We need a self-driving indoor robot that carries parts between the stores and the workstations. We'd sell it to integrators who fit out factory logistics, and they'd add it to their own systems, about 600 a year. It has four open shelves and a touchscreen for the staff. Each shelf takes 50 kg, so 200 kg in all. Their usual crate is 500 x 400 mm and 170 high, and people load it standing, so the top shelf shouldn't be above 1 m. Empty, it must stay under 75 kg for the goods lifts and vans.

It runs at 1.2 m/s down aisles 700 mm wide, turns round in a 900 mm space, and stays under 1.4 m so that people can see over it. Floors are indoor, dusty and mopped, with short ramps of up to 8 degrees and door sills of up to 10 mm (it may slow down for those). Anyone beside it must be able to stop it at once: from full speed, fully loaded on the level, I want it standing within half a metre. They must also be able to push it aside afterwards. A charge should last a ten-hour shift of normal runs and halts. The charging dock already exists: two spring contacts on the centre line, 85 and 125 mm above the floor, with an infrared beacon between them at 105. It gives 29.2 V and 5.5 A.

Aim for a works cost of 4,500 euros. We're a sheet-metal and machining shop, so keep tooling small: no single tool over 20,000 euros. One fitter puts each robot together, without a helper to hold things.

The designer's answer:

## What the loads ask for

I plan with 60 kg empty, so 260 kg laden.

- **Ramp:** 260 × 9.81 × sin 8° = 355 N, or 14.6 N m at each of two 165 mm wheels. With rolling drag about 17 N m, and 20 to start (estimates).
- **Speed:** 1.2 m/s is 139 rpm.
- **Energy:** a mean of 75 W for ten hours is 750 Wh.
- **Shelf:** 490 N each.

Two driven wheels in the middle let the robot turn on the spot; castors carry the corners. The hard part is to keep the driven tyres pressed down both empty and laden, and over a ramp's foot.

## Choices weighed at the limits

| Question | Option | Result |
|---|---|---|
| Tyre grip | Rigid frame on six wheels | At the foot of an 8° ramp the drive wheels hang 18 mm clear. Out |
| | Drive wheels pressed by springs alone | Holding the laden ramp at a friction of 0.5 takes 355 N a tyre. Two make 710 N, more than the empty robot's 589 N, so it would lift itself off its castors. Out |
| | Rocker joining drive wheel and rear castor | The payload presses the tyres. Chosen |
| Drive | Geared motor in line with the wheel | Only 67 mm between side member and tyre, which the rocker and brake need. Out |
| | Direct-drive hub motor | Sits inside the wheel. Chosen |
| Shelf support | Four corner posts, 40 mm each | Twice the profiles to cut, tap and bolt on, and the screen needs a cross-piece between two of them. Out |
| | Two flat uprights at the ends | Both long sides stay open. Chosen |
| Base covers | Injection moulding | A 720 mm mould breaks the tool limit. Out |
| | Vacuum-formed ABS | One-sided tools. Chosen |

## Rockers that share the payload

The frame stands on the front castors, 254 mm ahead of the axle, and on a cross shaft 125 mm behind it. Each rocker splits its shaft load between the drive wheel and the rear castor. Of a central 1,962 N payload, 254/379 reaches the shaft, half goes to each side, and 129/254 of that to the tyre: 334 N. With about 200 N when empty (an estimate) that makes 534 N a tyre; I plan with 550.

The shaft lies on the floor of a slot in the rocker and can move 8.6 mm up along it. A 55 mm guide link holds the rocker upright, and a coil spring (140 N fitted) pushes the wheel down into hollows. When the body tips back, it lands after 1° on a buffer 245 mm behind the axle. A ramp's foot uses practically all of this travel.

## Drive and brake

| | Needed per wheel | Available |
|---|---|---|
| Climb, start on 8° | 17, 20 N m | 10 rated, 25 peak |
| Motor current at 1 N m/A | 20 A | driver 15 rated, 30 peak |
| Hold on 8° | 14.6 N m | brake 25 N m |
| Axle at the clamp | 550 N × 53 mm + 330 N of side thrust × 82.5 mm = 56 N m | about 104 MPa in C45, which yields at 305; fatigue to be worked out |

Climbing exceeds the continuous rating, so ramps must be short. Two 6004 bearings, centred 18 mm either side of the tyre's middle, carry each wheel. The spring-applied brake is screwed to the rocker, and its disc rides on a square of the wheel's inner cover.

One brake alone cannot hold the laden robot on 8°: that takes 29 N m. Before each ramp the controller therefore makes the motors push against their closed brakes with 20 N m, and keeps the robot off the ramp if one slips. Down the ramp an emergency stop from full speed would take 1 m or more, so the controller limits the speed there to 0.3 m/s: a quarter of the speed takes a sixteenth of the braking distance.

## Shelves, uprights and head

The trays are 588 × 500 mm in 3 mm aluminium, at a pitch of 196 mm. That leaves 193 mm clear, and a 170 mm crate lifted over the lip needs 181.5. With 490 N spread over the span, the bending moment is 36 N m, or about 85 MPa where 5052 yields at 130. The side lips keep the sag to about 4 mm; a flat sheet would sag 16. Steel of 2 mm would add about 9 kg over four trays; on top of the 68 kg that the pieces add up to, that breaks the mass limit.

Both uprights are sawn from one 200 × 44 mm aluminium profile with screw ports, cable room and light channels, so one die serves both. In an emergency stop at 2.33 m/s², with the loads' centre 416 mm above the feet, each takes half of 200 × 2.33 × 0.416, or 97 N m, at its foot: under 10 MPa, against 170 at yield. The front one carries the 10.1 inch screen, leaning back 25°, and two cameras.

The lidar looks out of a 20 mm slot between base and deck, with a free view of some 260°.

## How the pieces are made

| Family | Material | Process and what it asks |
|---|---|---|
| Pan, side and cross members, arches, lugs | S235 | Laser, bend, weld, powder coat; members interlock, shaft holes reamed after welding |
| Rockers, guide links | 6061 | Milled |
| Rims, wheel covers | 6061 | Turned; bearing and spigot seats masked from paint |
| Axles, pivot shaft, link pins | C45 | Turned, seats ground |
| Tyres | Natural rubber | Moulded on to the rim |
| Trays | 5052 | Laser, bend, powder coat; cut edges broken first |
| Uprights, diffusers | 6063, PC | Extruded |
| Skirt, shoulder, liner, deck cover | ABS | Vacuum formed, routed; drafted walls |
| Head shells; pod, rear cap | PC-ABS; ABS | Small two-plate moulds |
| Brackets, castor seats, straps | S235 | Laser, most bent, zinc plated |

Bought: motor parts, brakes, encoders, driver, computers, lidar, cameras, screen, castors and battery.

## Power, dock and cables

The dock's 29.2 V suits a 25.6 V lithium iron phosphate pack. Its 33 Ah give 845 Wh, 803 of them before the 5 % shutdown; 30 Ah would give 730 there and last only 9.7 h. The pack is 154 mm high, and its straps clear the hatch lid by 13 mm. Two nickel-plated brass pads sit at 85 and 125 mm, with the docking sensor between them. A capped socket above them takes a cable charger if the pack is flat.

The motor leads run under the pan, through a clip beside the pivot, and into the hollow axles. The head's leads climb inside the front upright. Steel arches keep the tyres' spray off the electronics.

The stop button on the head cuts the drive relays and the driver's torque, and the brakes close. A separate button lifts both brakes while it is held, so that the robot can be pushed.

## Assembly and service

1. Build the wheels and rockers on the bench.
2. Fit the front castors and the shaft to the welded frame, then the springs, tied short, and the rockers. Cut the springs free.
3. Fit driver, computer and lidar, then posts, top plate, shoulder and liner. Raise the skirt from below.
4. Bolt on the deck with its uprights.
5. Lower boards and battery through the hatch, then fit trays, cameras and head.

A second row of holes under each tray takes pins, which carry it while one fitter puts the screws in. The battery lifts out through the hatch once the lowest tray is off.

## Check against the brief

| Target | Verdict |
|---|---|
| 200 kg, 50 a shelf | To be load-tested; worked out here for trays, axles and uprights |
| Crate 500 × 400 × 170 | Met: 576 × 494 inside, between the screw heads; 193 high |
| Top shelf under 1 m | Met: 889 mm |
| Under 75 kg | Planned 60; adding up the pieces gives nearer 68. To be weighed |
| 700 mm aisle | Met: 500 wide |
| Turn in 900 mm | Met: about 805 |
| Under 1.4 m | Met: about 1,250 over the stop button |
| 1.2 m/s | Met: 14.5 V of motor voltage from 25.6 V |
| 8° ramps | Not yet met: the tyres must be pressed harder to hold, see 2 and 4 below; then to be tested, on short ramps only |
| 10 mm sills | To be tested at 0.3 m/s; from a standstill it climbs only about 7, so after a halt there it must back off for a run |
| Stop in 0.5 m | 606 N on 260 kg gives 0.31 m plus the brakes' closing time, if the tyres grip at about 0.6, since the stop shifts some load off them to the front castors, and at more with the load forward; to be worked out again with 2 below, then tested on a mopped floor |
| Ten hours | Not shown: at 75 W, a mean still to be measured, a new pack gives 10.7 h to the 5 % shutdown; missed once it has lost 7 % of its capacity, see 3 below |
| Push aside | Met while the pack is live: about 58 N of drag laden. Missed with a pack that has cut out, which must first be fed through the socket: the brakes need a hand release |
| Stop by anyone beside it | Open: the only button is over 0.6 m from the tail, which needs a second one |
| Dusty, mopped floors | Hubs sealed; the brakes' 1 mm gap round them must be sealed too, or proved wet |
| Dock | Met: pads at 85 and 125 mm, sensor at 105; a shift's 29.3 Ah at 5.5 A takes 5.3 h |
| Tools under 20,000 euros | Not costed; the large covers need only forming tools, the moulds and dies need quotes |
| One fitter | Provided for; to be tested |
| 4,500 euros | Not costed, to be added up before release; formed covers, the shared profile and laser-cut parts serve it |

Trade-offs I accept:

- Rolling laden without a halt takes 110 W and lasts 7.3 hours.
- Empty, the body dives about 4° in an emergency stop.

What I don't accept comes next. The model that follows has none of these changes yet, and all five hold up its release:

1. The lidar is not a safety-rated scanner, so the integrator must assess the protection of people. A safety-rated one must replace it and act on the stop circuit; its fit in the slot and its price are to be worked out. The robot backs on to its dock with some 100° behind it unseen, so the tail needs a scanner too.
2. Holding on the ramp needs a tyre friction of about 0.36, or 0.5 with the load 100 mm forward. The shaft must move nearer the axle to press the tyres harder: how far depends on the grip measured on a mopped ramp, and axle load and rocker travel must be worked out again.
3. The pack must outlast its cells' ageing. A shift needs a pack of 30.8 Ah (750 Wh / 0.95 / 25.6 V), so 33 Ah leaves only 7 % for ageing and a higher mean draw, both still to be measured. A pack used down to 80 % of its capacity would need 39 Ah, and at this width and length it would stand too tall for the hatch lid; its size, room and weight are to be worked out.
4. At a ramp's foot, and with loads far aft (which rock the body back by 1 to 1.5°), the frame rests on its heel buffers. Only the springs, at 85 to 170 N each, and the wheels' weight then press the tyres, while the foot takes about 180 N of push plus drag. Buffers and springs must be laid out anew.
5. The tail needs a second stop button. The brakes need a hand release, and a seal round the hubs unless they pass a wet test. The room for these is to be worked out.

design.py (build123d, millimetres) builds the pieces and their assembly, and ends with product, the parts list, where each made piece names the folder of its shop programs. Its other words: bodies: what moves as one, the first standing still; joins: how the copies of a body hold; joints: a tree, each at 0 in the pose drawn; stops: copies that meet at the end of a range; rolls: how it runs on the floor; springs: their two ends; cables: drawn only; order: each copy with the way it comes from, and how far; show: about six seconds of the product at work; along: threaded on before the wire is fixed; carries: the load of its use; yearly: how many are made in a year; spec: the ratings, loads, sizes and flows of such a product; drives: what moves each axis; tools: tool points with their payload; tolerances: datums, sizes and fits that matter, by piece. Part 1 of 4:

FILE: design.py
"""Four-tray factory delivery robot. The nose points to -y; the origin lies on the floor between the drive wheels."""

import functools
import math

from build123d import *


# ---- Threads, ISO 261 and ISO 273
PITCH = {2.5: 0.45, 3: 0.5, 4: 0.7, 5: 0.8, 6: 1, 8: 1.25}
CORE = {3: 2.5, 4: 3.3, 5: 4.2, 6: 5, 8: 6.8}
CLEAR = {2.5: 2.9, 3: 3.4, 4: 4.5, 5: 5.5, 6: 6.6, 8: 9}
TAPPING_PILOT, STANDOFF_HOLE = 2.3, 4.2
CLINCH = {4: (5.4, 7.9, 2), 5: (6.4, 8.7, 2), 8: (10.5, 12.7, 5.5)}  # self-clinching nuts: hole, body, height

# ---- Edges
EDGE_BREAK = 0.3  # milled on the cut edges of the trays and the chassis pan before they are coated

# ---- Base skirt and shoulder, slot liner and deck cover
BASE_PLAN = (444, 720, 80, 1500)  # width, length, corner radius, radius of the bowed ends
SKIRT_Z, BASE_TOP, BASE_WALL = 64, 224, 3
SEAM_Z, SEAM_GAP, SKIRT_LEDGE = 182, 0.6, 11
SKIRT_ROWS, SHOULDER_ROWS = [(SKIRT_Z, 0), (SEAM_Z, 3)], [(SEAM_Z + SEAM_GAP, 7), (190, 7.5), (BASE_TOP, 30)]  # height, inset
SKIRT_EDGE, SHOULDER_BLEND = 5, 6
BASE_WINDOW, BASE_WINDOW_Y = (320, 550, 40), 25
SONAR_X, SONAR_Z, SONAR_D = 13, 161, 16
EYE_Z, EYE_D, SENSOR_L, SENSOR_COLLAR = 105, 14, 8.5, 4
PAD_Z, PAD_L, PAD_W, PAD_T, PAD_STUD_X = (85, 125), 66, 14, 5, 20
OPENING_GAP = 1  # the skirt's openings are this much wider than what stands in them
INLET_D, INLET_L, INLET_CAP = 16, 18, (19, 4)  # the tail's two round caps: a blank, and a socket for a cable charger
PANEL_W, PANEL_T, PANEL_Z = 80, 5, (72, 176)  # bonded inside each end of the skirt
BRACKET_T, BRACKET_W, BRACKET_FOOT, BRACKET_SCREW, BRACKET_HOLE, BRACKET_Z = 2, 40, 44, 36, 6.6, 68  # six angles hold the skirt under the pan
BRACKET_X, BRACKET_Y = 74, -150  # at the ends; on the sides
STAY_W, STAY_Y, STAY_SCREW_Z = 24, 186, 80  # one screw in each side, behind the wheel
KEY_X, KEY_D, KEY_L, PORT_D, PORT_L, PANEL_PLAY = -100, 16, 24, 12, 20, 0.25  # on the tail
LINER_INSET, LINER_WALL, LINER_TOP, LINER_DRAFT = 36, 2, 254, 5
LINER_CORE = [(36, -250), (150, -136), (150, 304)]  # one side; the wedge leaves the lidar some 260 degrees
SHELL_SCREWS = [(s * 173, y) for y in (-250, 0, 250) for s in (-1, 1)]
DECK_PLAN = (424, 694, 90, 900)
DECK_Z, DECK_WALL, DECK_DRAFT, DECK_EDGE = 244, 2.5, 3, 5
DECK_SCREWS, DECK_BOLT_HOLE = [(s * 118, e * 308) for e in (-1, 1) for s in (-1, 1)], 16

# ---- Service hatch under the lowest tray: battery, fuse, plugs, driver, computer and boards are reached through it
HATCH_X, HATCH_Y, HATCH_CORNER = (88, 135), (-178, 256), 12  # half widths in front and behind; ends
HATCH_STEP = -54  # where it widens
LID_W, LID_LAP, LID_GAP, FINGER_HOLE, FINGER_Y = 306, 5, 1, 22, 85
LID_SCREWS = [(s * 145, y) for y in (-160, 238) for s in (-1, 1)]

# ---- Chassis: a welded frame of pan, two side members, a cross member and two wheel arches
PAN_Z, PAN_T, PAN_BEND, PAN_FLANGE = 96, 4, 4, 36
PAN_W, PAN_Y, PAN_CORNER = 416, (-340, 332), 50
PAN_TOP = PAN_Z + PAN_T
WHEEL_BAY = (90, -94)  # half the pan's width between the rockers; where it narrows
AXLE_NOTCH = (55, 26, 5)  # lets the motor's cable rise with the axle: inner x, length, height in the side member
MEMBER_T, MEMBER_H, MEMBER_RISE, MEMBER_END, CROSS_Y, LAP_PLAY, BEND_RELIEF = 4, 34, -160, 300, -246, 0.2, 5
ARCH_T, ARCH_X, ARCH_Y, ARCH_Z, SHELF_Z = 1.5, 206, (-96, 82, 290), 184, 158  # y: front wall, step, end; z: under the roof, under the shelf
ARCH_TOP, SHELF_TOP = ARCH_Z + ARCH_T, SHELF_Z + ARCH_T
TOP_T, TOP_W, TOP_Y = 4, 372, (-316, 302)
TOP_Z = BASE_TOP - BASE_WALL - TOP_T
POSTS = [(s * x, y) for x, y in ((55, -200), (110, -118), (70, 282)) for s in (-1, 1)]
MIDDLE_POSTS, END_POSTS = POSTS[2:4], POSTS[:2] + POSTS[4:]
POST_D, POST_TAP, HEX_BAR, SLOT_POST_STUD, SLOT_POST_TAP = 20, 20, 17, 16, 14
STUD_RELIEF = (6, 2.5)  # diameter, width
DECK_PLATE_Z, DECK_PLATE_T, DECK_PLATE_INSET = 263, 10, 7
DECK_PLATE_TOP = DECK_PLATE_Z + DECK_PLATE_T
HARNESS_W, HARNESS_Y = 32, -120

# ---- Wheels
WHEEL_D, TYRE_W, TYRE_EDGE, WHEEL_X = 165, 45, 7, 180
AXLE_Z = WHEEL_D / 2
RIM_D, RIM_RIB, RIM_PCD, RIM_SCREWS, RIM_TAP = 140, (146, 15), 130, 6, 10  # the rib keys the tyre
RIM_W, RIM_BORE, RIM_STEP = TYRE_W, 120, 116  # the magnet ring stops on the step
COVER_D, COVER_T, COVER_SPIGOT, COVER_BOSS, COVER_NOSE, SPIGOT_PLAY = 139, 5, 3, 52, (40, 30), 0.04
BRAKE_HUB, BRAKE_SQUARE = (40, 40), 34  # on the inner cover: diameter, end; across flats
BEARING_BORE, BEARING_D, BEARING_W, BEARING_Z, BEARING_RELIEF = 20, 42, 12, 12, (34, 0.5)  # 6004-2RS
BEARING_SEAT, JOURNAL = BEARING_D - 0.02, BEARING_BORE - 0.014  # the middles of N7 and g6: the turning rings are pressed, the standing ones slide
WAVE_D, WAVE_GAP = 25, 0.8  # a wave washer behind the outer bearing takes up the hub's tolerances
SEAL_D, SEAL_W = 26, 4  # shaft seal 20 x 26 x 4
STATOR_D, STATOR_BORE, STACK, WINDING, SLOTS, POLES, AIR_GAP = 107, 72, 28, 35, 27, 30, 0.5
AXLE_SEAT, AXLE_COLLAR, AXLE_END, AXLE_BORE, AXLE_FLAT, AXLE_TAP = 24, 26, 19, 11, 1.5, 12
STATOR_SEAT, MOTOR_CABLE, MOTOR_WIRE = AXLE_SEAT + 0.04, 8.5, 2.4
AXLE_LEAD_IN, COLLAR_Z, LEAD_HOLE, LEAD_SLEEVE, ENCODER_D, ENCODER_W, ENCODER_ANGLE = 1.5, 1, 10, 8.6, 58, 4, 60
BRAKE_D, BRAKE_W, BRAKE_SCREW_Y, BRAKE_TAP = 120, 24, 42, 11.5
BRAKE_DISC, BRAKE_DISC_Z, BRAKE_GAP = (102, 6), 35, 0.3
CASTOR_X, CASTOR_Y, CASTOR_D, CASTOR_TRAIL, CASTOR_TYRE, CASTOR_TWIN = 152, 254, 75, 16, 20, 42
CASTOR_PLATE, CASTOR_HOLES, CASTOR_PLATE_T, CASTOR_CORNER = (100, 80), (80, 60), 4, 8  # EN 12532 top plate with holes for M8
NOSE_WHEEL_Y, NOSE_WHEEL_LIFT, NOSE_WHEEL_W, NOSE_AXLE, NOSE_HOLES = -303, 3, 32, 10, (60, 32)

# ---- Suspension
# On each side a rocker joins the drive wheel to the rear castor. A link guides it, and a spring presses the wheel down over its whole travel.
# The frame's shaft lies on the floor of a slot in the rocker, so the payload presses the tyres too: 200 N each empty, 550 N laden.
# When the body tilts back, or the floor falls away under the wheel, the frame lands after 1 degree on the heel buffer over the castor,
# and the shaft lifts in its slot: the tipping line lies at the heel. Foot and crest of an 8 degree ramp are within the travel.
ARM_X, ARM_W, PIVOT_Y, PIVOT_Z = 112, 30, 125, 124
BUMP, HEEL_PLAY, DROOP = 6, 1, 9  # degrees: about the shaft to the front buffer, and to the heel buffer; about the link's pin to the slot's upper end
LINK_L, LINK_SLOPE, LINK_W, LINK_BOSS = 55, 25, 26, 34
PIN_HEAD, PIN_PRESS, PIN_LEAD, THRUST_WASHER = (25, 3), 0.05, 1, (28, 20, 2)
SLEEVE, SLEEVE_PLAY = (30, 25, 35), 0.8  # turns on the shaft, and lies in the rocker's slot
ARM_FOOT, ARM_FOOT_Z, ARM_NOSE, ARM_BACK, ARM_BACK_Z = (-52, 183), 75, 16, 50, 108
ARM_BOSS, ARM_TOP = (110, 146), 154
ARM_KNEE, ARM_TAIL_Z, ARM_BLEND, ARM_TAP, ARM_FIXTURE_Y, SLOT_PLAY = 210, (102, 124), 8, 15, 262, 0.06
SHAFT_D, SHAFT_PLAY, PIVOT_D, PIVOT_PLAY, ARM_PLAY, SHAFT_TAP = 25, 0.05, 20, 0.03, 0.3, 16
BUSH_D, BUSH_L, BUSH_FLANGE, END_WASHER = 23, 11.5, (30, 1.5), (28, 9, 3)
KEEPER, KEEPER_BITE, KEEPER_SCREW_Z = (20, 40, 4), 3, 12  # a plate in a slot holds the shaft
CASTOR_SEAT_T, CAP_L, CAP_T, CAP_SCREW_Y = 6, 50, 10, 17
BUFFER, HEEL_BUFFER, BUFFER_STUD, SPRING_Y, HEEL_Y = (20, 8), (25, 10), 10, 32, 245
SPRING_D, SPRING_WIRE, SPRING_COILS, SPRING_FREE = 27, 2.8, 14, 112  # 140 N as fitted, 85 to 170 N over the travel
GUIDE_D, GUIDE_FLANGE, GUIDE_SPIGOT, GUIDE_PLAY = 19, (28, 2), (10, 5), 0.4
LUG = (38, 40, 6)

# ---- Battery and electronics
BATTERY, BATTERY_Y, BATTERY_STOP, BATTERY_PLAY = (168, 180, 154), 12, (120, 24), 1
STRAP_Y, STRAP_W, STRAP_T, STRAP_FOOT, STRAP_SCREW_X = (-36, 60), 25, 2, 112, 102
STRAP_PAD, PAD_SQUEEZE = (150, 20, 6), 2
DRIVER, DRIVER_Y, DRIVER_HOLES = (150, 97, 31), 202, (140, 60)
COMPUTER, COMPUTER_Y, COMPUTER_HOLES = (150, 96, 38), -138, (140, 60)
DRIVER_SOCKETS = {"right motor": (-40, 25), "supply": (-20, 25), "torque off": (0, 25), "CAN": (20, 25), "left motor": (40, 25)}
COMPUTER_SOCKETS = {"right speaker": (-30, 11), "lidar": (-10, 11), "service": (10, 11), "left speaker": (30, 11), "battery": (-30, 25), "supply": (-10, 25), "head": (10, 25), "control": (30, 25)}
SOCKET_OUT, BATTERY_SOCKETS, BATTERY_SOCKET = 5, {"power": (-10, 34), "data": (-70, 16)}, (8, 122)  # x, width; how far they stand out, height
SPEAKER, SPEAKER_AT, SPEAKER_HOLES = (70, 32, 22), (150, -194), 80
EAR_T = 3
CARRIER, CARRIER_Y, CARRIER_SCREWS = (262, 124, 2), 178, (244, 52)  # carries both boards, and lifts out through the hatch
BOARD_T, BOARD_LIFT, BOARD_EDGE = 1.6, 10, 5
POWER_BOARD, POWER_X, CONTROL_BOARD, CONTROL_X = (140, 100), -39, (90, 70), 74
BOARD_CORNER, BOARD_HOLE, FUSE_AT, FUSE_PEG, XT60_PITCH, XT30_PITCH = 3, 3.2, (7.5, 40), 2.4, 7.2, 5
POWER_PLUGS = {"battery": (30, 40), "driver": (36, 8), "charger": (-33, 43), "key": (-42, 10), "computer": (32, -41), "head": (20, -41), "control": (-17.75, -42), "stop": (-41, -32),
               "torque off": (-56, -32), "right brake": (62.5, 21), "left brake": (62.5, 33), "release": (44.2, 39.5), "inlet": (-64.5, 30)}
CONTROL_PLUGS = {"right sonar": (-26, -28), "left sonar": (-10, -28), "nose eye": (5, -28), "computer": (20, -28), "power": (-19.25, 28), "tail eye": (2, 28), "driver": (20, 28),
                 **{f"light {k}": (39, 10 * k - 25) for k in range(1, 5)}}
GROMMET_Y, GROMMET_HOLE, BRAKE_GROMMET, BRAKE_GROMMET_HOLE, BRAKE_LEAD = 307, 22, (155, 102), 14, 4  # the holes pass the plugs
CLIP_Y, CLIP_W, CLIP_T, CLIP_REACH = 142, 12, 1, 13  # holds the motor's cable under the pan, beside the pivot
TRUNK_X, TIE_Y, TIE_MOUNT, TIE_LOOP, TIE_BAND = 140, (-75, 62), (20, 20, 4), (24, 12), (4.8, 1.2)
TERMINAL_D, TERMINAL_T, TERMINAL_BARREL, PAD_NUT, PAD_STUD_L = 8, 0.8, (4.4, 8), 3.2, 20  # ring terminal for M4
LIDAR_Y, LIDAR_Z, LIDAR_BODY, LIDAR_HEAD, LIDAR_HOLES, LIDAR_OPENING = -290, 170, (60, 45), (52, 35), 44, 58
SEAT_W, SEAT_L, SEAT_T, SEAT_FOOT, SEAT_SCREW = 80, 60, 2, 66, (56, 18)

# ---- Uprights and trays
TRAY_W, TRAY_L, TRAY_T, TRAY_BEND, TRAY_CORNER = 500, 588, 3, 4, 72
SHIM = (144, 15, 1)  # at each end of a tray, picked from 0.5 to 1.5 thick to fill the gap
TRAY_LIP = 14.5
TRAY_FLANGE, TRAY_FLANGE_END, TRAY_LIP_CORNER = 23, 10, 6
TRAY_Z = [298 + 196 * k for k in range(4)]
TRAY_SCREW_X, TRAY_SCREW_Z = (-62, -48, 48, 62), 12.5
SPARE_ROW, ROW_PITCH = 603, 19  # each row of holes has a second under it, where a fitter's pins carry the tray until its screws are in
MAST_Y, MAST_W, MAST_DEPTH, MAST_BOW, MAST_CORNER, MAST_WALL = TRAY_L / 2 + SHIM[2], 200, 44, 320, 5, 2.2
FOOT_T = 3
MAST_Z, FRONT_TOP, REAR_TOP = DECK_PLATE_TOP + FOOT_T, 1075, 1052
LIGHT_Y, LIGHT_W, LIGHT_LIP, LIGHT_DEPTH = 13, 18, 1.5, 10
LIGHT_X, LIGHT_HOLE = 94.5, 10  # passes the strip's plug
MAST_PORTS = [(-78, 10), (-28, 34), (28, 34), (78, 10)]
PORT_BOSS, PORT_SLIT, PORT_TAP, MAST_RIB = 13, 3.4, 22, (42, 68, 6)
MAST_PAD = 41  # the flat on which the pod's screws bear
FOOT_PLAN = [(86, 3), (86, 20), (36, 41)]  # one side
CAP_EDGE, CAP_CROWN, CAP_WALL = 7, 22, 2.2
CAP_BLEND = 1.2  # in the inside corners; the crown's edge has one wall more
CAP_PEG, CAP_GRUB_DROP = (6.4, 1.2, 10), 5  # two grub screws bear on the outer pegs

# ---- Head and camera pod
HEAD_W, HEAD_H, HEAD_DEPTH, HEAD_CORNER, HEAD_WALL, HEAD_DRAFT = 268, 182, 58, 17, 2.5, 1.5
HEAD_AT, HEAD_LEAN, BEZEL_DEPTH, BEZEL_EDGE, BACK_EDGE = (0, -346, 1161), 25, 14, 6, 9
SCREEN, SCREEN_BODY, GLASS_STEP = (217, 136), (230, 148, 8), (243, 162, 0.5)
SCREEN_EARS, SCREEN_EAR_T = [(s * 90, e * 80) for e in (-1, 1) for s in (-1, 1)], 0.6
HEAD_SCREWS, HEAD_WELL = [*((s * 121, e * 74) for e in (-1, 1) for s in (-1, 1)), (0, 78)], 41
VENT_D, VENT_PITCH, VENT_GRID, VENT_AT = 2, 4, (12, 4), (-18, 29)  # in the right side: up the screen, behind it
MIC_D, MIC_PITCH, MIC_V = 2, 35, 79  # four sound ports over the screen
MIC_BOARD = (45, 8, 2)  # one behind each pair
BUTTON_D, BUTTON_L, BUTTON_AT = 7, 14, (-52, 27)  # wakes the screen
ANTENNA, ANTENNA_AT, ANTENNA_DEPTH = (40, 12, 0.5), (-60, -20), 32  # under the top and inside the left side, clear of metal
BOSS_D, LIP = 6.4, (1.1, 2)
NECK_TOP, NECK_W, NECK_LEAN, SHADOW_GAP = 1184, 236, 11, 0.5
NECK_BLEND, NECK_ROOM_BLEND = 1.5, 3  # where the neck's walls meet the back: outside, inside
STOP_X, STOP_DEPTH, STOP_D, STOP_L = 80, 32, 16, 28
RELEASE_X, RELEASE_BEZEL = -102, (18, 1.5)  # lifts the brakes while it is held; sunk in its bezel, and far from the stop button
HEAD_BRACKET_W, HEAD_BRACKET_T, HEAD_BRACKET_Y, HEAD_BRACKET_DEPTH, HEAD_BRACKET_TOP = 124, 4, -300.5, 44, 72
HEAD_BRACKET_SCREWS = [(s * 53, v) for v in (28, 66) for s in (-1, 1)]
DISPLAY_SCREWS = [(s * 36, v) for v in (26, 66) for s in (-1, 1)]
DISPLAY_BOARD, DISPLAY_V, DISPLAY_LIFT, DISPLAY_SOCKET, SCREEN_SOCKET_V = (86, 84), 30, 8, (15, 14, 9), 46
DISPLAY_SOCKETS = {"chin camera": -30, "supply": -10, "network": 10, "front camera": 30}
POD_Z, POD_DEPTH, POD_BACK, POD_TOP, POD_WALL, POD_EDGE = 1030, 33, -12, 41.2, 2, 15
POD_FRONT, POD_ROOT, POD_CORNER = (88, -19), (124, -62), 30  # the pod's width and its lower edge, at the front and at the root
POD_WINDOW, POD_WINDOW_Y, CHIN_WINDOW_AT = (40, 23, 4), 1, 25
PANE, CAMERA, CAMERA_HOLES = (44, 26, 1.5), (38, 16, 9), 28
CAMERA_PLUG, CAMERA_SLOT = (12.4, 6.5, 20), (15, 8)  # a USB-C plug's body
POD_SCREWS, CAMERA_SCREWS = [(-14, 20), (14, 20)], [(-30, 1), (30, 1)]
POD_RIB = (1.2, 20, 8)  # tip, height, reach from each boss
CAMERA_BRACKET_T, CAMERA_LEAD, CAMERA_LEAD_Z, ACCESS_D = 1.5, 40, 1021, 7  # both plugs reach into the upright

UP, DOWN = (Align.CENTER, Align.CENTER, Align.MIN), (Align.CENTER, Align.CENTER, Align.MAX)
SIDES = (-1, 1)


def sin(angle):
    return math.sin(math.radians(angle))


def cos(angle):
    return math.cos(math.radians(angle))


def tan(angle):
    return math.tan(math.radians(angle))


def grid(size, centre=(0, 0)):
    """The four corners of a hole pattern."""
    return [(centre[0] + s * size[0] / 2, centre[1] + e * size[1] / 2) for e in SIDES for s in SIDES]


def both_sides(half):
    """A closed outline from its +x side."""
    return [*half, *((-x, y) for x, y in reversed(half))]


def board_holes(size, centre=(0, 0)):
    return grid([v - 2 * BOARD_EDGE for v in size], centre)


def facing(point, axis):
    """A place whose z runs along axis."""
    return Plane(origin=point, z_dir=axis).location


def across_y(y):
    """A plane at y whose coordinates are x and z."""
    return Plane.XZ.offset(-y)


# ---- Frames and hole patterns that several pieces share
HEAD = Location(HEAD_AT, (90 - HEAD_LEAN, 0, 0))
POD = Location((0, -MAST_Y - MAST_DEPTH, POD_Z), (90, 0, 0))
MASTS = [Location((0, -MAST_Y, 0), (0, 0, 180)), Location((0, MAST_Y, 0))]
ENDS = [Rot(0, 0, 180), Rot(0, 0, 0)]
HUBS = [Plane((s * WHEEL_X, 0, AXLE_Z), x_dir=(0, 0, -1), z_dir=(s, 0, 0)).location for s in SIDES]
CASTORS = grid((2 * CASTOR_X, 2 * CASTOR_Y))
CASTOR_SCREWS = [p for c in CASTORS[:2] for p in grid(CASTOR_HOLES, c)] + grid(NOSE_HOLES, (0, NOSE_WHEEL_Y))
ROCKER_X = CASTOR_X - ARM_X  # from a rocker's middle plane to its castor's axis
INNER_SCREWS, OUTER_SCREWS = ([(x, y) for x, y in grid(CASTOR_HOLES) if s * x > 0] for s in SIDES)  # of a rear castor, x outward
PIN_Y, PIN_Z = PIVOT_Y + LINK_L * cos(LINK_SLOPE), PIVOT_Z - LINK_L * sin(LINK_SLOPE)
BUFFERS = [(SPRING_Y, ARM_BACK_Z), (HEEL_Y, ARM_TAIL_Z[1])]
CAP_SCREWS = [(0, s * CAP_SCREW_Y) for s in SIDES]
BRAKE_SCREWS = [(0, s * BRAKE_SCREW_Y) for s in SIDES]
KEEPER_Y = PIVOT_Y + SHAFT_D / 2 - KEEPER_BITE + KEEPER[0] / 2
KEEPER_SCREWS = [(KEEPER_Y + 2, PIVOT_Z + s * KEEPER_SCREW_Z) for s in SIDES]
GROMMETS = [(DRIVER_SOCKETS[f"{side} motor"][0], GROMMET_Y) for side in ("right", "left")]
CLIP_SCREWS = [(x + math.copysign(CLIP_REACH, x), CLIP_Y) for x, _ in GROMMETS]
STRAP_SCREWS = [(s * STRAP_SCREW_X, y) for y in STRAP_Y for s in SIDES]
SEAT_SCREWS = grid((2 * SEAT_SCREW[0], 2 * SEAT_SCREW[1]), (0, LIDAR_Y))
SPEAKERS = [(s * SPEAKER_AT[0], SPEAKER_AT[1]) for s in SIDES]
UNIT_SCREWS = grid(DRIVER_HOLES, (0, DRIVER_Y)) + grid(COMPUTER_HOLES, (0, COMPUTER_Y)) + [(x + s * SPEAKER_HOLES / 2, y) for x, y in SPEAKERS for s in SIDES]
STANDOFFS = board_holes(POWER_BOARD, (POWER_X, 0)) + board_holes(CONTROL_BOARD[::-1], (CONTROL_X, 0))
MAST_SCREWS = [(x, e * (MAST_Y + y)) for e in SIDES for x, y in MAST_PORTS]
LIGHT_LEADS = grid((2 * LIGHT_X, 2 * (MAST_Y + LIGHT_Y)))
RIM_HOLES = [(RIM_PCD / 2 * cos(360 * k / RIM_SCREWS), RIM_PCD / 2 * sin(360 * k / RIM_SCREWS)) for k in range(RIM_SCREWS)]
PAD_STUDS = [(s * PAD_STUD_X, z) for z in PAD_Z for s in SIDES]
CHIN_SLOPE = math.degrees(math.atan2(POD_DEPTH - POD_BACK, POD_FRONT[1] - POD_ROOT[1]))
POD_FACES = [Pos(0, POD_WINDOW_Y, POD_DEPTH), Location((0, POD_FRONT[1], POD_DEPTH), (CHIN_SLOPE, 0, 0)) * Pos(0, -CHIN_WINDOW_AT, 0)]
CAMERA_BACK = POD_WALL + PANE[2] + CAMERA[2]
SKIRT_DRAFT = math.degrees(math.atan2(SKIRT_ROWS[1][1], SEAM_Z - SKIRT_Z))


def head_wall(turn, along, depth):
    """A place on the head's top (turn 0), right (90) or left side (-90), z along its normal."""
    half = (HEAD_W if turn else HEAD_H) / 2
    return Rot(0, 0, turn) * Location((along, half - (depth - BEZEL_DEPTH) * tan(HEAD_DRAFT), -depth), (-90 - HEAD_DRAFT, 0, 0))


def skirt_wall(turn, along, z, width=0.0):
    """A place inside the skirt's tail (turn 0), nose (180), left (-90) or right side (90): y outward, z up. A flat piece of that width lies on it with both edges."""
    inset, bow = BASE_WALL / cos(SKIRT_DRAFT) + (z - SKIRT_Z) * tan(SKIRT_DRAFT), BASE_PLAN[3]
    if turn % 180:
        return Rot(0, 0, turn) * Pos(along, BASE_PLAN[0] / 2 - inset, z)
    radius = bow - inset
    return Rot(0, 0, turn) * Location((0, BASE_PLAN[1] / 2 - bow, z), (0, 0, -math.degrees(math.asin(along / radius)))) * Pos(0, math.sqrt(radius ** 2 - width ** 2 / 4), 0)


STOP, RELEASE = (head_wall(0, x, STOP_DEPTH) for x in (STOP_X, RELEASE_X))
BUTTON, VENT = head_wall(90, *BUTTON_AT), head_wall(90, *VENT_AT) * Rot(HEAD_DRAFT, 0, 0)
VENT_HOLES = [((i - (VENT_GRID[0] - 1) / 2) * VENT_PITCH, (k - (VENT_GRID[1] - 1) / 2) * VENT_PITCH) for k in range(VENT_GRID[1]) for i in range(VENT_GRID[0])]
MIC_PORTS, MIC_BOARDS = [((k - 1.5) * MIC_PITCH, MIC_V) for k in range(4)], [Pos(s * MIC_PITCH, MIC_V, -HEAD_WALL) for s in SIDES]
ON_WALL = Rot(0, 0, 180) * Rot(90 - SKIRT_DRAFT, 0, 0)  # turns a place inside the skirt so that z is its outward normal and y runs up it
BRACKETS = [skirt_wall(turn, s * BRACKET_X, PAN_Z, BRACKET_W) for turn in (180, 0) for s in SIDES] + [skirt_wall(-90 * s, -s * BRACKET_Y, PAN_Z) for s in SIDES]
STAYS = [skirt_wall(-90 * s, -s * STAY_Y, SHELF_Z) for s in SIDES]
STAY_SCREWS = [skirt_wall(-90 * s, -s * STAY_Y, STAY_SCREW_Z) * ON_WALL for s in SIDES]
BRACKET_SCREWS, SHELF_SCREWS = ([tuple((at * Pos(0, -BRACKET_SCREW, 0)).position)[:2] for at in places] for places in (BRACKETS, STAYS))


def shoulder(x):
    """A place on the rear shoulder of the base, z along its normal."""
    (z0, inset0), (z1, inset1) = SHOULDER_ROWS[-2:]
    bow, slope = BASE_PLAN[3], math.degrees(math.atan2(inset1 - inset0, z1 - z0))
    radius = bow - (inset0 + inset1) / 2
    turn = -math.degrees(math.asin(x / radius))
    return Location((0, BASE_PLAN[1] / 2 - bow, (z0 + z1) / 2), (0, 0, turn)) * Location((0, radius, 0), (slope - 90, 0, 0))


# ---- Features and outlines
def holes(plane, points, d, depth):
    """Plain holes into the piece that is being built, from plane inward."""
    with Locations(plane), Locations(*points):
        Cylinder(d / 2, depth, align=DOWN, mode=Mode.SUBTRACT)


def tapped(plane, points, d, depth):
    """Blind threads, drilled three pitches deeper."""
    holes(plane, points, d, depth)
    holes(plane, points, CORE[d], depth + 3 * PITCH[d])


def cones(plane, points, d, height, draft, mode=Mode.ADD):
    """Drafted bosses or cored holes that rise from plane; d is the size at their far end."""
    with Locations(plane), Locations(*points):
        Cone(d / 2 + height * tan(draft), d / 2, height, align=UP, mode=mode)


def bosses(plane, points, d, height, wall):
    """Drafted bosses on a moulded wall, with a radius at the root; d is the size at their far end."""
    root, blend = d / 2 + height * tan(0.5), wall / 3
    with BuildSketch(Plane.XZ, mode=Mode.PRIVATE) as section:
        with BuildLine():
            Polyline((root, blend), (d / 2, height), (0, height), (0, -wall / 2), (root + blend, -wall / 2), (root + blend, 0))
            RadiusArc((root + blend, 0), (root, blend), blend)
        make_face()
    boss = revolve(section.sketch, Axis.Z, mode=Mode.PRIVATE)
    with Locations(plane), Locations(*points):
        add(boss)


def rounded(points, radius):
    with BuildSketch() as sketch:
        with BuildLine():
            Polyline(*points, close=True)
        make_face()
        if radius:
            fillet(sketch.vertices(), radius)
    return sketch.sketch


def turned(points):
    """Half a section, (radius, z), ready to revolve about z."""
    return Plane.XZ * rounded(points, 0)


def plan(size, inset=0.0):
    """Straight sides, bowed ends and round corners."""
    a, b, r, bow = size[0] / 2 - inset, size[1] / 2 - inset, size[2] - inset, size[3] - inset
    rise = math.sqrt((bow - r) ** 2 - (a - r) ** 2)
    side, x, y = b - bow + rise, (a - r) * bow / (bow - r), b - bow + rise * bow / (bow - r)
    with BuildSketch() as sketch:
        with BuildLine():
            for s in SIDES:
                Line((s * a, -s * side), (s * a, s * side))
                RadiusArc((s * a, s * side), (s * x, s * y), -r)
                ThreePointArc((s * x, s * y), (0, s * b), (-s * x, s * y))
                RadiusArc((-s * x, s * y), (-s * a, s * side), -r)
        make_face()
    return sketch.sketch


def beside(points, gap):
    """The polyline that runs gap to the left of points."""
    ways = [(Vector(q) - Vector(p)).normalized() for p, q in zip(points, points[1:])]
    lefts = [Vector(-w.Y, w.X) for w in ways]
    mitres = [(a + b) / (1 + a.dot(b)) for a, b in zip(lefts[:1] + lefts, lefts + lefts[-1:])]
    return [tuple(Vector(p) + m * gap)[:2] for p, m in zip(points, mitres)]


def bent(points, t, radius):
    """The section of a bent sheet: one face runs through points, the metal lies to its left."""
    other = beside(points, t)
    with BuildSketch() as sketch:
        with BuildLine():
            Polyline(*points, *reversed(other), close=True)
        make_face()
        for p, corner, q, twin in zip(points, points[1:], points[2:], other[1:]):
            left = (Vector(corner) - Vector(p)).cross(Vector(q) - Vector(corner)).Z > 0
            for at, r in ((corner, radius + t * left), (twin, radius + t * (not left))):
                fillet(sketch.vertices().sort_by_distance((*at, 0))[0], r)
    return sketch.sketch


def flange(reach, height, t, radius):
    """The section of an edge that is bent up, reach from the middle to its outer face."""
    return bent([(reach - radius - t - 1, 0), (reach, 0), (reach, height)], t, radius)


def hat(inner, height, foot, t):
    """The lower face of a hat section."""
    return [(-foot, 0), (-inner / 2, 0), (-inner / 2, height), (inner / 2, height), (inner / 2, 0), (foot, 0)]


def at_height(edges, z):
    return edges.filter_by(lambda e: abs(e.bounding_box().min.Z - z) < 0.01 and abs(e.bounding_box().max.Z - z) < 0.01)


def hatch_outline():
    (narrow, wide), (front, rear) = HATCH_X, HATCH_Y
    return rounded(both_sides([(narrow, front), (narrow, HATCH_STEP), (wide, HATCH_STEP), (wide, rear)]), HATCH_CORNER)


def lid_outline(gap=0.0):
    with BuildSketch() as sketch, Locations((0, sum(HATCH_Y) / 2)):
        RectangleRounded(LID_W + 2 * gap, HATCH_Y[1] - HATCH_Y[0] + 2 * (LID_LAP + gap), HATCH_CORNER + gap)
    return sketch.sketch


# ---- Formed covers
def swept_plan(size, rows, blends, trim):
    """A solid through rows of (height, inset), its creases and top edge rounded; its wall runs on below by trim."""
    (z0, inset0), (z1, inset1) = rows[:2]
    rows = [(z0 - trim, inset0 - trim * (inset1 - inset0) / (z1 - z0)), *rows[1:]]
    with BuildPart() as part:
        for (z0, inset0), (z1, inset1) in zip(rows, rows[1:]):
            extrude(Pos(0, 0, z0) * plan(size, inset0), z1 - z0, dir=(0, 0, 1), taper=math.degrees(math.atan2(inset1 - inset0, z1 - z0)))
        for (z, _), radius in zip(rows[1:], blends):
            fillet(at_height(part.edges(), z), radius)
    return part.part


def base_body(rows, blend, wall=0.0, trim=0.0):
    """The skirt's or the shoulder's outside, or with wall the room in it."""
    line = beside([(-inset, z) for z, inset in rows] + [(-100, rows[-1][0])], wall)[:-1]
    return swept_plan(BASE_PLAN, [(rows[0][0], -line[0][0]), *((z, -x) for x, z in line[1:])], [blend - wall] * (len(rows) - 1), trim)


def make_base_skirt():
    body, room = base_body(SKIRT_ROWS, SKIRT_EDGE), base_body(SKIRT_ROWS, SKIRT_EDGE, BASE_WALL)
    with BuildPart() as part:
        add(body)
        add(room, mode=Mode.SUBTRACT)
        extrude(Pos(0, 0, SEAM_Z) * plan(BASE_PLAN, SKIRT_LEDGE), BASE_WALL, dir=(0, 0, -1), mode=Mode.SUBTRACT)
        with BuildSketch(Plane.XZ):
            with Locations(*((0, z) for z in PAD_Z)):
                SlotOverall(PAD_L + OPENING_GAP, PAD_W + OPENING_GAP)
            with Locations((0, EYE_Z)):
                Circle((EYE_D + OPENING_GAP) / 2)
        extrude(amount=BASE_PLAN[1], both=True, mode=Mode.SUBTRACT)
        holes(across_y(-BASE_PLAN[1] / 2), [(s * SONAR_X, SONAR_Z) for s in SIDES], SONAR_D + OPENING_GAP, 10)
        holes(across_y(BASE_PLAN[1] / 2 - 10), [(s * SONAR_X, SONAR_Z) for s in SIDES], INLET_CAP[0] + OPENING_GAP, 10)
        for at in STAY_SCREWS:
            holes(at, [(0, 0, BASE_WALL + 1)], CLEAR[5], BASE_WALL + 2)
    return part.part


def make_base_shoulder():
    body, room = base_body(SHOULDER_ROWS, SHOULDER_BLEND), base_body(SHOULDER_ROWS, SHOULDER_BLEND, BASE_WALL)
    with BuildPart() as part:
        add(body)
        add(room, mode=Mode.SUBTRACT)
        top = Plane.XY.offset(BASE_TOP)
        with BuildSketch(top), Locations((0, BASE_WINDOW_Y)):
            RectangleRounded(*BASE_WINDOW)
        extrude(amount=-BASE_WALL, mode=Mode.SUBTRACT)
        holes(top, [(0, LIDAR_Y)], LIDAR_OPENING, BASE_WALL)
        holes(top, SHELL_SCREWS, CLEAR[4], BASE_WALL)
        for x, d in ((KEY_X, KEY_D), (0, PORT_D)):
            holes(shoulder(x), [(0, 0, 1)], d + PANEL_PLAY, BASE_WALL + 2)
    return part.part


@functools.cache
def liner_body(wall=0.0):
    """The liner's floor and raised core from above, or with wall from below."""
    floor, top = BASE_TOP + LINER_WALL - wall, LINER_TOP - wall
    outline = both_sides(LINER_CORE)
    inset = wall / cos(LINER_DRAFT) - wall * tan(LINER_DRAFT)
    core = rounded(beside(outline[-1:] + outline + outline[:1], inset)[1:-1], 30 - inset)
    with BuildPart() as part:
        extrude(Pos(0, 0, floor) * plan(BASE_PLAN, LINER_INSET), floor - BASE_TOP + 1, dir=(0, 0, -1))
        extrude(Pos(0, 0, floor) * core, top - floor, dir=(0, 0, 1), taper=LINER_DRAFT)
        fillet(at_height(part.edges(), top), 5 - wall)
        fillet(part.faces().filter_by(Plane.XY).sort_by(Axis.Z)[1].inner_wires()[0].edges(), 3 + wall)
    return part.part


def make_slot_liner():
    with BuildPart() as part:
        add(liner_body())
        add(liner_body(LINER_WALL), mode=Mode.SUBTRACT)
        top = Plane.XY.offset(LINER_TOP)
        holes(top, POSTS, POST_D + 2, LINER_WALL)
        extrude(top.location * hatch_outline(), LINER_WALL, dir=(0, 0, -1), mode=Mode.SUBTRACT)
        floor = Plane.XY.offset(BASE_TOP + LINER_WALL)
        holes(floor, [(0, LIDAR_Y)], LIDAR_OPENING, LINER_WALL)
        holes(floor, SHELL_SCREWS, CLEAR[4], LINER_WALL)
    return part.part


@functools.cache
def deck_body(wall=0.0, trim=0.0):
    top, inset = DECK_PLATE_TOP + DECK_WALL - wall, wall / cos(DECK_DRAFT)
    return swept_plan(DECK_PLAN, [(DECK_Z, inset), (top, inset + (top - DECK_Z) * tan(DECK_DRAFT))], [DECK_EDGE - wall], trim)


def foot_outline(gap=0.0):
    outline = both_sides(FOOT_PLAN)
    return rounded(beside(outline[-1:] + outline + outline[:1], -gap)[1:-1], 4 + gap)


def make_deck_cover():
    with BuildPart() as part:
        add(deck_body())
        add(deck_body(DECK_WALL), mode=Mode.SUBTRACT)
        top = Plane.XY.offset(DECK_PLATE_TOP + DECK_WALL)
        for mast in MASTS:
            extrude(top.location * mast * foot_outline(1), DECK_WALL, dir=(0, 0, -1), mode=Mode.SUBTRACT)
        extrude(top.location * lid_outline(LID_GAP), DECK_WALL, dir=(0, 0, -1), mode=Mode.SUBTRACT)
        holes(top, END_POSTS, DECK_BOLT_HOLE, DECK_WALL)
        holes(top, DECK_SCREWS, CLEAR[4], DECK_WALL)
        holes(top, LIGHT_LEADS, LIGHT_HOLE, DECK_WALL)
    return part.part


def hatch_lid_outline():
    with BuildSketch() as sketch:
        add(lid_outline())
        for points, d in ((MIDDLE_POSTS, DECK_BOLT_HOLE), (LID_SCREWS, CLEAR[5]), ([(0, FINGER_Y)], FINGER_HOLE)):
            with Locations(*points):
                Circle(d / 2, mode=Mode.SUBTRACT)
    return sketch.sketch


def make_hatch_lid():
    with BuildPart() as part:
        extrude(hatch_lid_outline(), DECK_WALL)
    return part.part


# ---- Chassis
PAN_FLAT = (PAN_W / 2 - PAN_BEND - PAN_T, PAN_Y[0] + PAN_BEND + PAN_T)  # where the side and nose bends begin
PAN_SIDE_SPAN, PAN_NOSE_SPAN = (PAN_FLAT[1] + PAN_CORNER, WHEEL_BAY[1] - 6), PAN_FLAT[0] - PAN_CORNER
PAN_TAPS = [(SEAT_SCREWS + UNIT_SCREWS + CLIP_SCREWS, 4), (BRACKET_SCREWS, 5)]


def pan_floor():
    """The flat floor between the bends, with its plain openings."""
    (wide, nose), (narrow, step), (notch, length, _) = PAN_FLAT, WHEEL_BAY, AXLE_NOTCH
    side = [(wide, nose), (wide, step), (narrow, step), (narrow, -length / 2), (notch, -length / 2), (notch, length / 2), (narrow, length / 2), (narrow, PAN_Y[1])]
    with BuildSketch() as sketch:
        add(rounded(both_sides(side), 0))
        for (x, y), radius in zip(side, (PAN_CORNER, 5, 0, 0, 8, 8, 0, 10)):
            if radius:
                fillet([sketch.vertices().sort_by_distance((s * x, y, 0))[0] for s in SIDES], radius)
        for points, d in ((POSTS, CLEAR[8]), (GROMMETS, GROMMET_HOLE)):
            with Locations(*points):
                Circle(d / 2, mode=Mode.SUBTRACT)
        with Locations(*SPEAKERS), GridLocations(11, 0, 5, 1):
            SlotOverall(22, 5, rotation=90, mode=Mode.SUBTRACT)
    return sketch.sketch


def make_chassis_pan():
    front, rear = PAN_SIDE_SPAN
    with BuildPart() as part:
        extrude(pan_floor(), PAN_T, dir=(0, 0, 1))
        extrude(ENDS[0] * (Plane.YZ * flange(-PAN_Y[0], PAN_FLANGE, PAN_T, PAN_BEND)), PAN_NOSE_SPAN, both=True)
        for end in ENDS:
            extrude(Pos(0, (front + rear) / 2) * end * (Plane.XZ * flange(PAN_W / 2, PAN_FLANGE, PAN_T, PAN_BEND)), (rear - front) / 2, both=True)
        for points, d in (*PAN_TAPS, (CASTOR_SCREWS, CLINCH[8][0])):
            holes(Plane.XY.offset(PAN_T), points, d, PAN_T)
    return part.part


MEMBER_X, MEMBER_TOP = WHEEL_BAY[0] - MEMBER_T, PAN_TOP + MEMBER_H


def side_member_outline():
    """From the side, (y, z): low beside the front castor, then level with the wheel arch."""
    nose, (wall, step, _), (_, length, height) = PAN_Y[0] + PAN_T + LAP_PLAY, ARCH_Y, AXLE_NOTCH
    with BuildSketch() as sketch:
        add(rounded([(nose, PAN_TOP + BEND_RELIEF), (nose + BEND_RELIEF, PAN_TOP), (MEMBER_END, PAN_TOP), (MEMBER_END, SHELF_TOP), (step + 8 + ARCH_Z - SHELF_Z, SHELF_TOP), (step + 8, ARCH_TOP),
                     (wall - 8, ARCH_TOP), (MEMBER_RISE, MEMBER_TOP), (nose, MEMBER_TOP)], 0))
        with Locations((0, PAN_TOP)):
            RectangleRounded(length, 2 * height, height - 1, mode=Mode.SUBTRACT)
        with Locations((CROSS_Y, PAN_TOP)):
            Rectangle(MEMBER_T + LAP_PLAY, MEMBER_H + LAP_PLAY, mode=Mode.SUBTRACT)
    return sketch.sketch


def make_side_member():
    with BuildPart() as part:
        extrude(side_member_outline(), MEMBER_T, dir=(0, 0, 1))
        holes(Plane.XY.offset(MEMBER_T), [(PIVOT_Y, PIVOT_Z)], SHAFT_D, MEMBER_T)
        holes(Plane.XY.offset(MEMBER_T), KEEPER_SCREWS, 5, MEMBER_T)
    return part.part


def cross_member_outline():
    end = PAN_W / 2 - PAN_T - LAP_PLAY
    with BuildSketch() as sketch:
        add(rounded(both_sides([(end - BEND_RELIEF, 0), (end, BEND_RELIEF), (end, MEMBER_H)]), 0))
        with Locations(*((s * (MEMBER_X + MEMBER_T / 2), MEMBER_H) for s in SIDES)):
            Rectangle(MEMBER_T + LAP_PLAY, MEMBER_H, mode=Mode.SUBTRACT)
    return sketch.sketch


def make_cross_member():
    with BuildPart() as part:
        extrude(cross_member_outline(), MEMBER_T, dir=(0, 0, 1))
    return part.part


def battery_stop_outline():
    with BuildSketch() as sketch:
        Rectangle(*BATTERY_STOP, align=(Align.CENTER, Align.MIN))
        fillet(sketch.vertices().group_by(Axis.Y)[-1], 8)
    return sketch.sketch


def make_battery_stop():
    with BuildPart() as part:
        extrude(battery_stop_outline(), MEMBER_T)
    return part.part


def lug_outline():
    with BuildSketch() as sketch:
        Rectangle(*LUG[:2], align=(Align.MIN, Align.CENTER))
        fillet(sketch.vertices().group_by(Axis.X)[-1], 4)
    return sketch.sketch


def make_stop_lug():
    with BuildPart() as part:
        extrude(lug_outline(), LUG[2])
    return part.part


def spring_lug_outline():
    with BuildSketch() as sketch:
        add(lug_outline())
        with Locations((ARM_X - WHEEL_BAY[0], 0)):
            Circle((GUIDE_SPIGOT[0] + GUIDE_PLAY) / 2, mode=Mode.SUBTRACT)
    return sketch.sketch


def make_spring_lug():
    with BuildPart() as part:
        extrude(spring_lug_outline(), LUG[2])
    return part.part


ARCH_LINE = [(ARCH_Y[0], PAN_TOP), (ARCH_Y[0], ARCH_Z), (ARCH_Y[1], ARCH_Z), (ARCH_Y[1], SHELF_Z), (ARCH_Y[2], SHELF_Z)]
ROOF_NUTS, SHELF_NUTS = STRAP_SCREWS[1::2], grid(CARRIER_SCREWS, (0, CARRIER_Y))[1::2]
ARCH_HOLES = [(ARCH_TOP, ROOF_NUTS, CLINCH[5][0]), (SHELF_TOP, SHELF_NUTS + SHELF_SCREWS[1:], CLINCH[5][0]), (SHELF_TOP, [BRAKE_GROMMET], BRAKE_GROMMET_HOLE)]


def make_left_arch():
    """Roofs the drive wheel and the rear castor, and keeps their spray from the electronics."""
    with BuildPart() as part:
        extrude(Plane.YZ.offset(WHEEL_BAY[0]) * bent(ARCH_LINE, ARCH_T, ARCH_T), ARCH_X - WHEEL_BAY[0], dir=(1, 0, 0))
        for z, points, d in ARCH_HOLES:
            holes(Plane.XY.offset(z), points, d, ARCH_T)
    return part.part


def make_right_arch():
    left = make_left_arch()
    with BuildPart() as part:
        add(mirror(left, Plane.YZ, mode=Mode.PRIVATE))
    return part.part


def angle_line(drop):
    """The outer face of an angle that lies on the skirt's wall, (outward, up)."""
    return [(drop * tan(SKIRT_DRAFT), -drop), (0, 0), (-BRACKET_FOOT, 0)]


BRACKET_LINE, STAY_LINE = angle_line(PAN_Z - BRACKET_Z), angle_line(SHELF_Z - BRACKET_Z)
STAY_NUT = angle_line(SHELF_Z - STAY_SCREW_Z)[0]


def skirt_angle(line, width):
    with BuildPart() as part:
        extrude(Plane.YZ * bent(line, BRACKET_T, BRACKET_T), width / 2, both=True)
        holes(Plane.XY, [(0, -BRACKET_SCREW)], BRACKET_HOLE, BRACKET_T)
    return part.part


def make_skirt_bracket():
    return skirt_angle(BRACKET_LINE, BRACKET_W)


def make_skirt_stay():
    angle = skirt_angle(STAY_LINE, STAY_W)
    with BuildPart() as part:
        add(angle)
        holes(Pos(0, *STAY_NUT) * ON_WALL, [(0, 0)], CLINCH[5][0], BRACKET_T)
    return part.part


def carrier_outline():
    with BuildSketch() as sketch:
        RectangleRounded(*CARRIER[:2], HATCH_CORNER)
        with Locations(*grid(CARRIER_SCREWS)):
            Circle(BRACKET_HOLE / 2, mode=Mode.SUBTRACT)
    return sketch.sketch


def make_board_carrier():
    with BuildPart() as part:
        extrude(carrier_outline(), CARRIER[2])
        holes(Plane.XY.offset(CARRIER[2]), STANDOFFS, STANDOFF_HOLE, CARRIER[2])
    return part.part


def top_plate_outline():
    with BuildSketch() as sketch:
        with Locations((0, sum(TOP_Y) / 2)):
            RectangleRounded(TOP_W, TOP_Y[1] - TOP_Y[0], 50)
        with Locations((0, LIDAR_Y - LIDAR_OPENING / 2)):
            SlotCenterToCenter(LIDAR_OPENING, LIDAR_OPENING, rotation=90, mode=Mode.SUBTRACT)
        add(hatch_outline(), mode=Mode.SUBTRACT)
        with Locations(*POSTS):
            Circle(CLEAR[8] / 2, mode=Mode.SUBTRACT)
    return sketch.sketch


def make_top_plate():
    with BuildPart() as part:
        extrude(top_plate_outline(), TOP_T)
        holes(Plane.XY.offset(TOP_T), SHELL_SCREWS, CLINCH[4][0], TOP_T)
    return part.part


def deck_plate_outline():
    with BuildSketch() as sketch:
        add(plan(DECK_PLAN, DECK_PLATE_INSET))
        add(hatch_outline(), mode=Mode.SUBTRACT)
        front = -MAST_Y - MAST_DEPTH + 12
        with Locations((0, (front + HARNESS_Y) / 2)):
            RectangleRounded(HARNESS_W, HARNESS_Y - front, 8, mode=Mode.SUBTRACT)
        with Locations(*POSTS, *MAST_SCREWS):
            Circle(CLEAR[8] / 2, mode=Mode.SUBTRACT)
    return sketch.sketch


def make_deck_plate():
    with BuildPart() as part:
        extrude(deck_plate_outline(), DECK_PLATE_T, dir=(0, 0, 1))
        top = Plane.XY.offset(DECK_PLATE_T)
        holes(top, DECK_SCREWS + LID_SCREWS, 4, DECK_PLATE_T)
        holes(top, LIGHT_LEADS, LIGHT_HOLE, DECK_PLATE_T)
    return part.part


def foot_plate_outline():
    with BuildSketch() as sketch:
        add(foot_outline())
        with Locations(*MAST_PORTS):
            Circle(CLEAR[8] / 2, mode=Mode.SUBTRACT)
        with Locations((0, 20)):
            RectangleRounded(HARNESS_W, 26, 6, mode=Mode.SUBTRACT)
    return sketch.sketch


def make_mast_foot():
    with BuildPart() as part:
        extrude(foot_plate_outline(), FOOT_T, dir=(0, 0, 1))
    return part.part


POST_L, SLOT_POST_L = TOP_Z - PAN_TOP, DECK_PLATE_Z - TOP_Z - TOP_T


def make_chassis_post():
    with BuildPart() as part:
        Cylinder(POST_D / 2, POST_L, align=UP)
        chamfer(part.edges().filter_by(GeomType.CIRCLE), 0.5)
        for end in (facing((0, 0, 0), (0, 0, -1)), Pos(0, 0, POST_L)):
            tapped(end, [(0, 0)], 8, POST_TAP)
    return part.part


def stud(length):
    """Half the section of an M8 stud under z = 0, with its lead and relief."""
    neck, relief = STUD_RELIEF[0] / 2, STUD_RELIEF[1]
    return [(0, -length), (3, -length), (4, 1 - length), (4, -relief), (neck, -relief), (neck, 0)]

def make_slot_post():
    with BuildPart() as part:
        with BuildSketch():
            RegularPolygon(HEX_BAR / 2, 6, major_radius=False)
        extrude(amount=SLOT_POST_L)
        revolve(turned([*stud(SLOT_POST_STUD), (0, 0)]), Axis.Z)
        tapped(Pos(0, 0, SLOT_POST_L), [(0, 0)], 8, SLOT_POST_TAP)
    return part.part


def end_panel_outline():
    with BuildSketch() as sketch:
        with Locations((0, sum(PANEL_Z) / 2)):
            RectangleRounded(PANEL_W, PANEL_Z[1] - PANEL_Z[0], 10)
        for points, d in (([(s * SONAR_X, SONAR_Z) for s in SIDES], SONAR_D + 0.2), ([(0, EYE_Z)], EYE_D + 0.2), (PAD_STUDS, CLEAR[4])):
            with Locations(*points):
                Circle(d / 2, mode=Mode.SUBTRACT)
    return sketch.sketch


def make_end_panel():
    with BuildPart() as part:
        extrude(end_panel_outline(), PANEL_T)
    return part.part


def pad_outline():
    with BuildSketch() as sketch:
        SlotOverall(PAD_L, PAD_W)
        with Locations(*((s * PAD_STUD_X, 0) for s in SIDES)):
            Circle(2, mode=Mode.SUBTRACT)
    return sketch.sketch


def make_charging_pad():
    with BuildPart() as part:
        extrude(pad_outline(), PAD_T)
    return part.part


STRAP_LINE = hat(2 * MEMBER_X, PAN_TOP + BATTERY[2] + STRAP_PAD[2] - PAD_SQUEEZE - ARCH_TOP, STRAP_FOOT, STRAP_T)
SEAT_LINE = hat(SEAT_W, LIDAR_Z - PAN_TOP - SEAT_T, SEAT_FOOT, SEAT_T)


def make_battery_strap():
    with BuildPart() as part:
        extrude(Plane.XZ * bent(STRAP_LINE, STRAP_T, STRAP_T), STRAP_W / 2, both=True)
        holes(Plane.XY.offset(STRAP_T), [(s * STRAP_SCREW_X, 0) for s in SIDES], BRACKET_HOLE, STRAP_T)
    return part.part


def make_strap_pad():
    with BuildPart() as part:
        Box(*STRAP_PAD, align=DOWN)
    return part.part


def make_lidar_seat():
    with BuildPart() as part:
        extrude(Plane.XZ * bent(SEAT_LINE, SEAT_T, SEAT_T), SEAT_L / 2, both=True)
        holes(Plane.XY.offset(SEAT_T), grid([2 * v for v in SEAT_SCREW]), CLEAR[4], SEAT_T)
        holes(Plane.XY.offset(LIDAR_Z - PAN_TOP), grid((LIDAR_HOLES, LIDAR_HOLES)), CLEAR[3], SEAT_T)
    return part.part


# ---- Suspension
ARM_END = CASTOR_Y + CASTOR_PLATE[1] / 2


def arm_outline():
    """The rocker from the side, (y, z) about the floor under the axle."""
    (nose, heel), (low, high), slot = ARM_FOOT, ARM_TAIL_Z, (AXLE_END + SLOT_PLAY) / 2
    corners = [(nose, ARM_FOOT_Z), (heel, ARM_FOOT_Z), (ARM_KNEE, low), (ARM_END, low), (ARM_END, high), (ARM_BOSS[1] + ARM_TOP - high, high), (ARM_BOSS[1], ARM_TOP),
               (ARM_BOSS[0], ARM_TOP), (ARM_BACK, ARM_BACK_Z), (nose + ARM_NOSE, ARM_BACK_Z), (nose, ARM_BACK_Z - ARM_NOSE)]
    with BuildSketch() as sketch:
        add(rounded(corners, 0))
        for corner, radius in zip(corners, (3, ARM_BLEND, ARM_BLEND, 3, 3, *[ARM_BLEND] * 6)):
            fillet(sketch.vertices().sort_by_distance((*corner, 0))[0], radius)
        with Locations((0, AXLE_Z - slot)):
            SlotCenterToCenter(2 * slot, 2 * slot, rotation=90, mode=Mode.SUBTRACT)
    return sketch.sketch


def shaft_slot():
    """The way that the shaft's sleeve takes when the rocker turns about the link's pin."""
    travel = 2 * LINK_L * sin(DROOP / 2)
    with BuildSketch() as sketch, Locations(Location((PIVOT_Y, PIVOT_Z), 90 - LINK_SLOPE - DROOP / 2)), Locations((travel / 2, 0)):
        SlotOverall(SLEEVE[0] + travel, SLEEVE[0] + SLEEVE_PLAY)
    return sketch.sketch


ARM_CASTOR_TAPS = [(0, CASTOR_Y + y) for _, y in INNER_SCREWS]
ARM_HOLES = [*((y, AXLE_Z) for _, y in BRAKE_SCREWS), (ARM_FIXTURE_Y, sum(ARM_TAIL_Z) / 2)]  # the last one only holds the blank on the mill


def make_swing_arm():
    with BuildPart() as part:
        extrude(Plane.YZ * arm_outline(), ARM_W / 2, both=True)
        extrude(Plane.YZ * shaft_slot(), ARM_W / 2, both=True, mode=Mode.SUBTRACT)
        side = Plane.YZ.offset(ARM_W / 2)
        holes(side, [(PIN_Y, PIN_Z)], PIVOT_D, ARM_W)
        holes(side, ARM_HOLES, CLEAR[6], ARM_W)
        chamfer(part.edges().filter_by(GeomType.CIRCLE).filter_by(lambda e: abs(e.radius - PIVOT_D / 2) < 0.01), 0.5)
        tapped(Location((0, 0, ARM_FOOT_Z), (180, 0, 0)), CAP_SCREWS, 6, ARM_TAP)
        holes(Plane.XY.offset(ARM_TAIL_Z[1]), ARM_CASTOR_TAPS, 8, ARM_TAIL_Z[1] - ARM_TAIL_Z[0])
        for y, z in BUFFERS:
            tapped(Plane.XY.offset(z), [(0, y)], 6, BUFFER_STUD + 2)
    return part.part


def castor_seat_outline():
    """About the castor's axis, x outward; its inner edge lies under the rocker."""
    inner, outer = -ROCKER_X - ARM_W / 2, CASTOR_PLATE[0] / 2
    with BuildSketch() as sketch:
        with Locations(((inner + outer) / 2, 0)):
            RectangleRounded(outer - inner, CASTOR_PLATE[1], CASTOR_CORNER)
        with Locations(*INNER_SCREWS):
            Circle(CLEAR[8] / 2, mode=Mode.SUBTRACT)
    return sketch.sketch


def make_castor_seat():
    with BuildPart() as part:
        extrude(castor_seat_outline(), CASTOR_SEAT_T)
        holes(Plane.XY.offset(CASTOR_SEAT_T), OUTER_SCREWS, CLINCH[8][0], CASTOR_SEAT_T)
    return part.part


def axle_cap_outline():
    with BuildSketch() as sketch:
        RectangleRounded(ARM_W - 2, CAP_L, 4)
    return sketch.sketch


def make_axle_cap():
    with BuildPart() as part:
        extrude(axle_cap_outline(), CAP_T)
        holes(Plane.XY.offset(CAP_T), CAP_SCREWS, CLEAR[6], CAP_T)
    return part.part


SHAFT_SHOULDER, JOURNAL_L = ARM_X + ARM_W / 2 + THRUST_WASHER[2], LINK_W + 2 * BUSH_FLANGE[1] + ARM_PLAY
SHAFT_END, LINK_X = SHAFT_SHOULDER + JOURNAL_L, SHAFT_SHOULDER + JOURNAL_L / 2
LINK_EYES = [(0, 0), (LINK_L, 0)]
PIN_L = ARM_W + THRUST_WASHER[2] + JOURNAL_L
KEEPER_SLOT = (MEMBER_X - KEEPER[2] - 0.1, MEMBER_X + 0.1)


def link_outline():
    with BuildSketch() as sketch, Locations((LINK_L / 2, 0)):
        SlotCenterToCenter(LINK_L, LINK_BOSS)
    return sketch.sketch


def make_guide_link():
    """Keeps the rocker upright and takes the wheel's thrust; each eye has two bushes."""
    with BuildPart() as part:
        extrude(link_outline(), LINK_W / 2, both=True)
        holes(Plane.XY.offset(LINK_W / 2), LINK_EYES, BUSH_D, LINK_W)
        chamfer(part.edges().filter_by(GeomType.CIRCLE).filter_by(lambda e: abs(e.radius - BUSH_D / 2) < 0.01), 0.5)
    return part.part


def make_link_pin():
    """Pressed through the rocker from inboard, up to its head; the link turns on its free end."""
    (head, t), seat, journal = PIN_HEAD, (PIVOT_D + PIN_PRESS) / 2, (PIVOT_D - PIVOT_PLAY) / 2
    with BuildPart() as part:
        revolve(turned([(0, -t), (head / 2, -t), (head / 2, 0), (seat, 0), (seat, ARM_W - PIN_LEAD), (journal, ARM_W - PIN_LEAD), (journal, PIN_L - 0.5), (journal - 0.5, PIN_L), (0, PIN_L)]), Axis.Z)
        tapped(Pos(0, 0, PIN_L), [(0, 0)], 8, SHAFT_TAP)
    return part.part
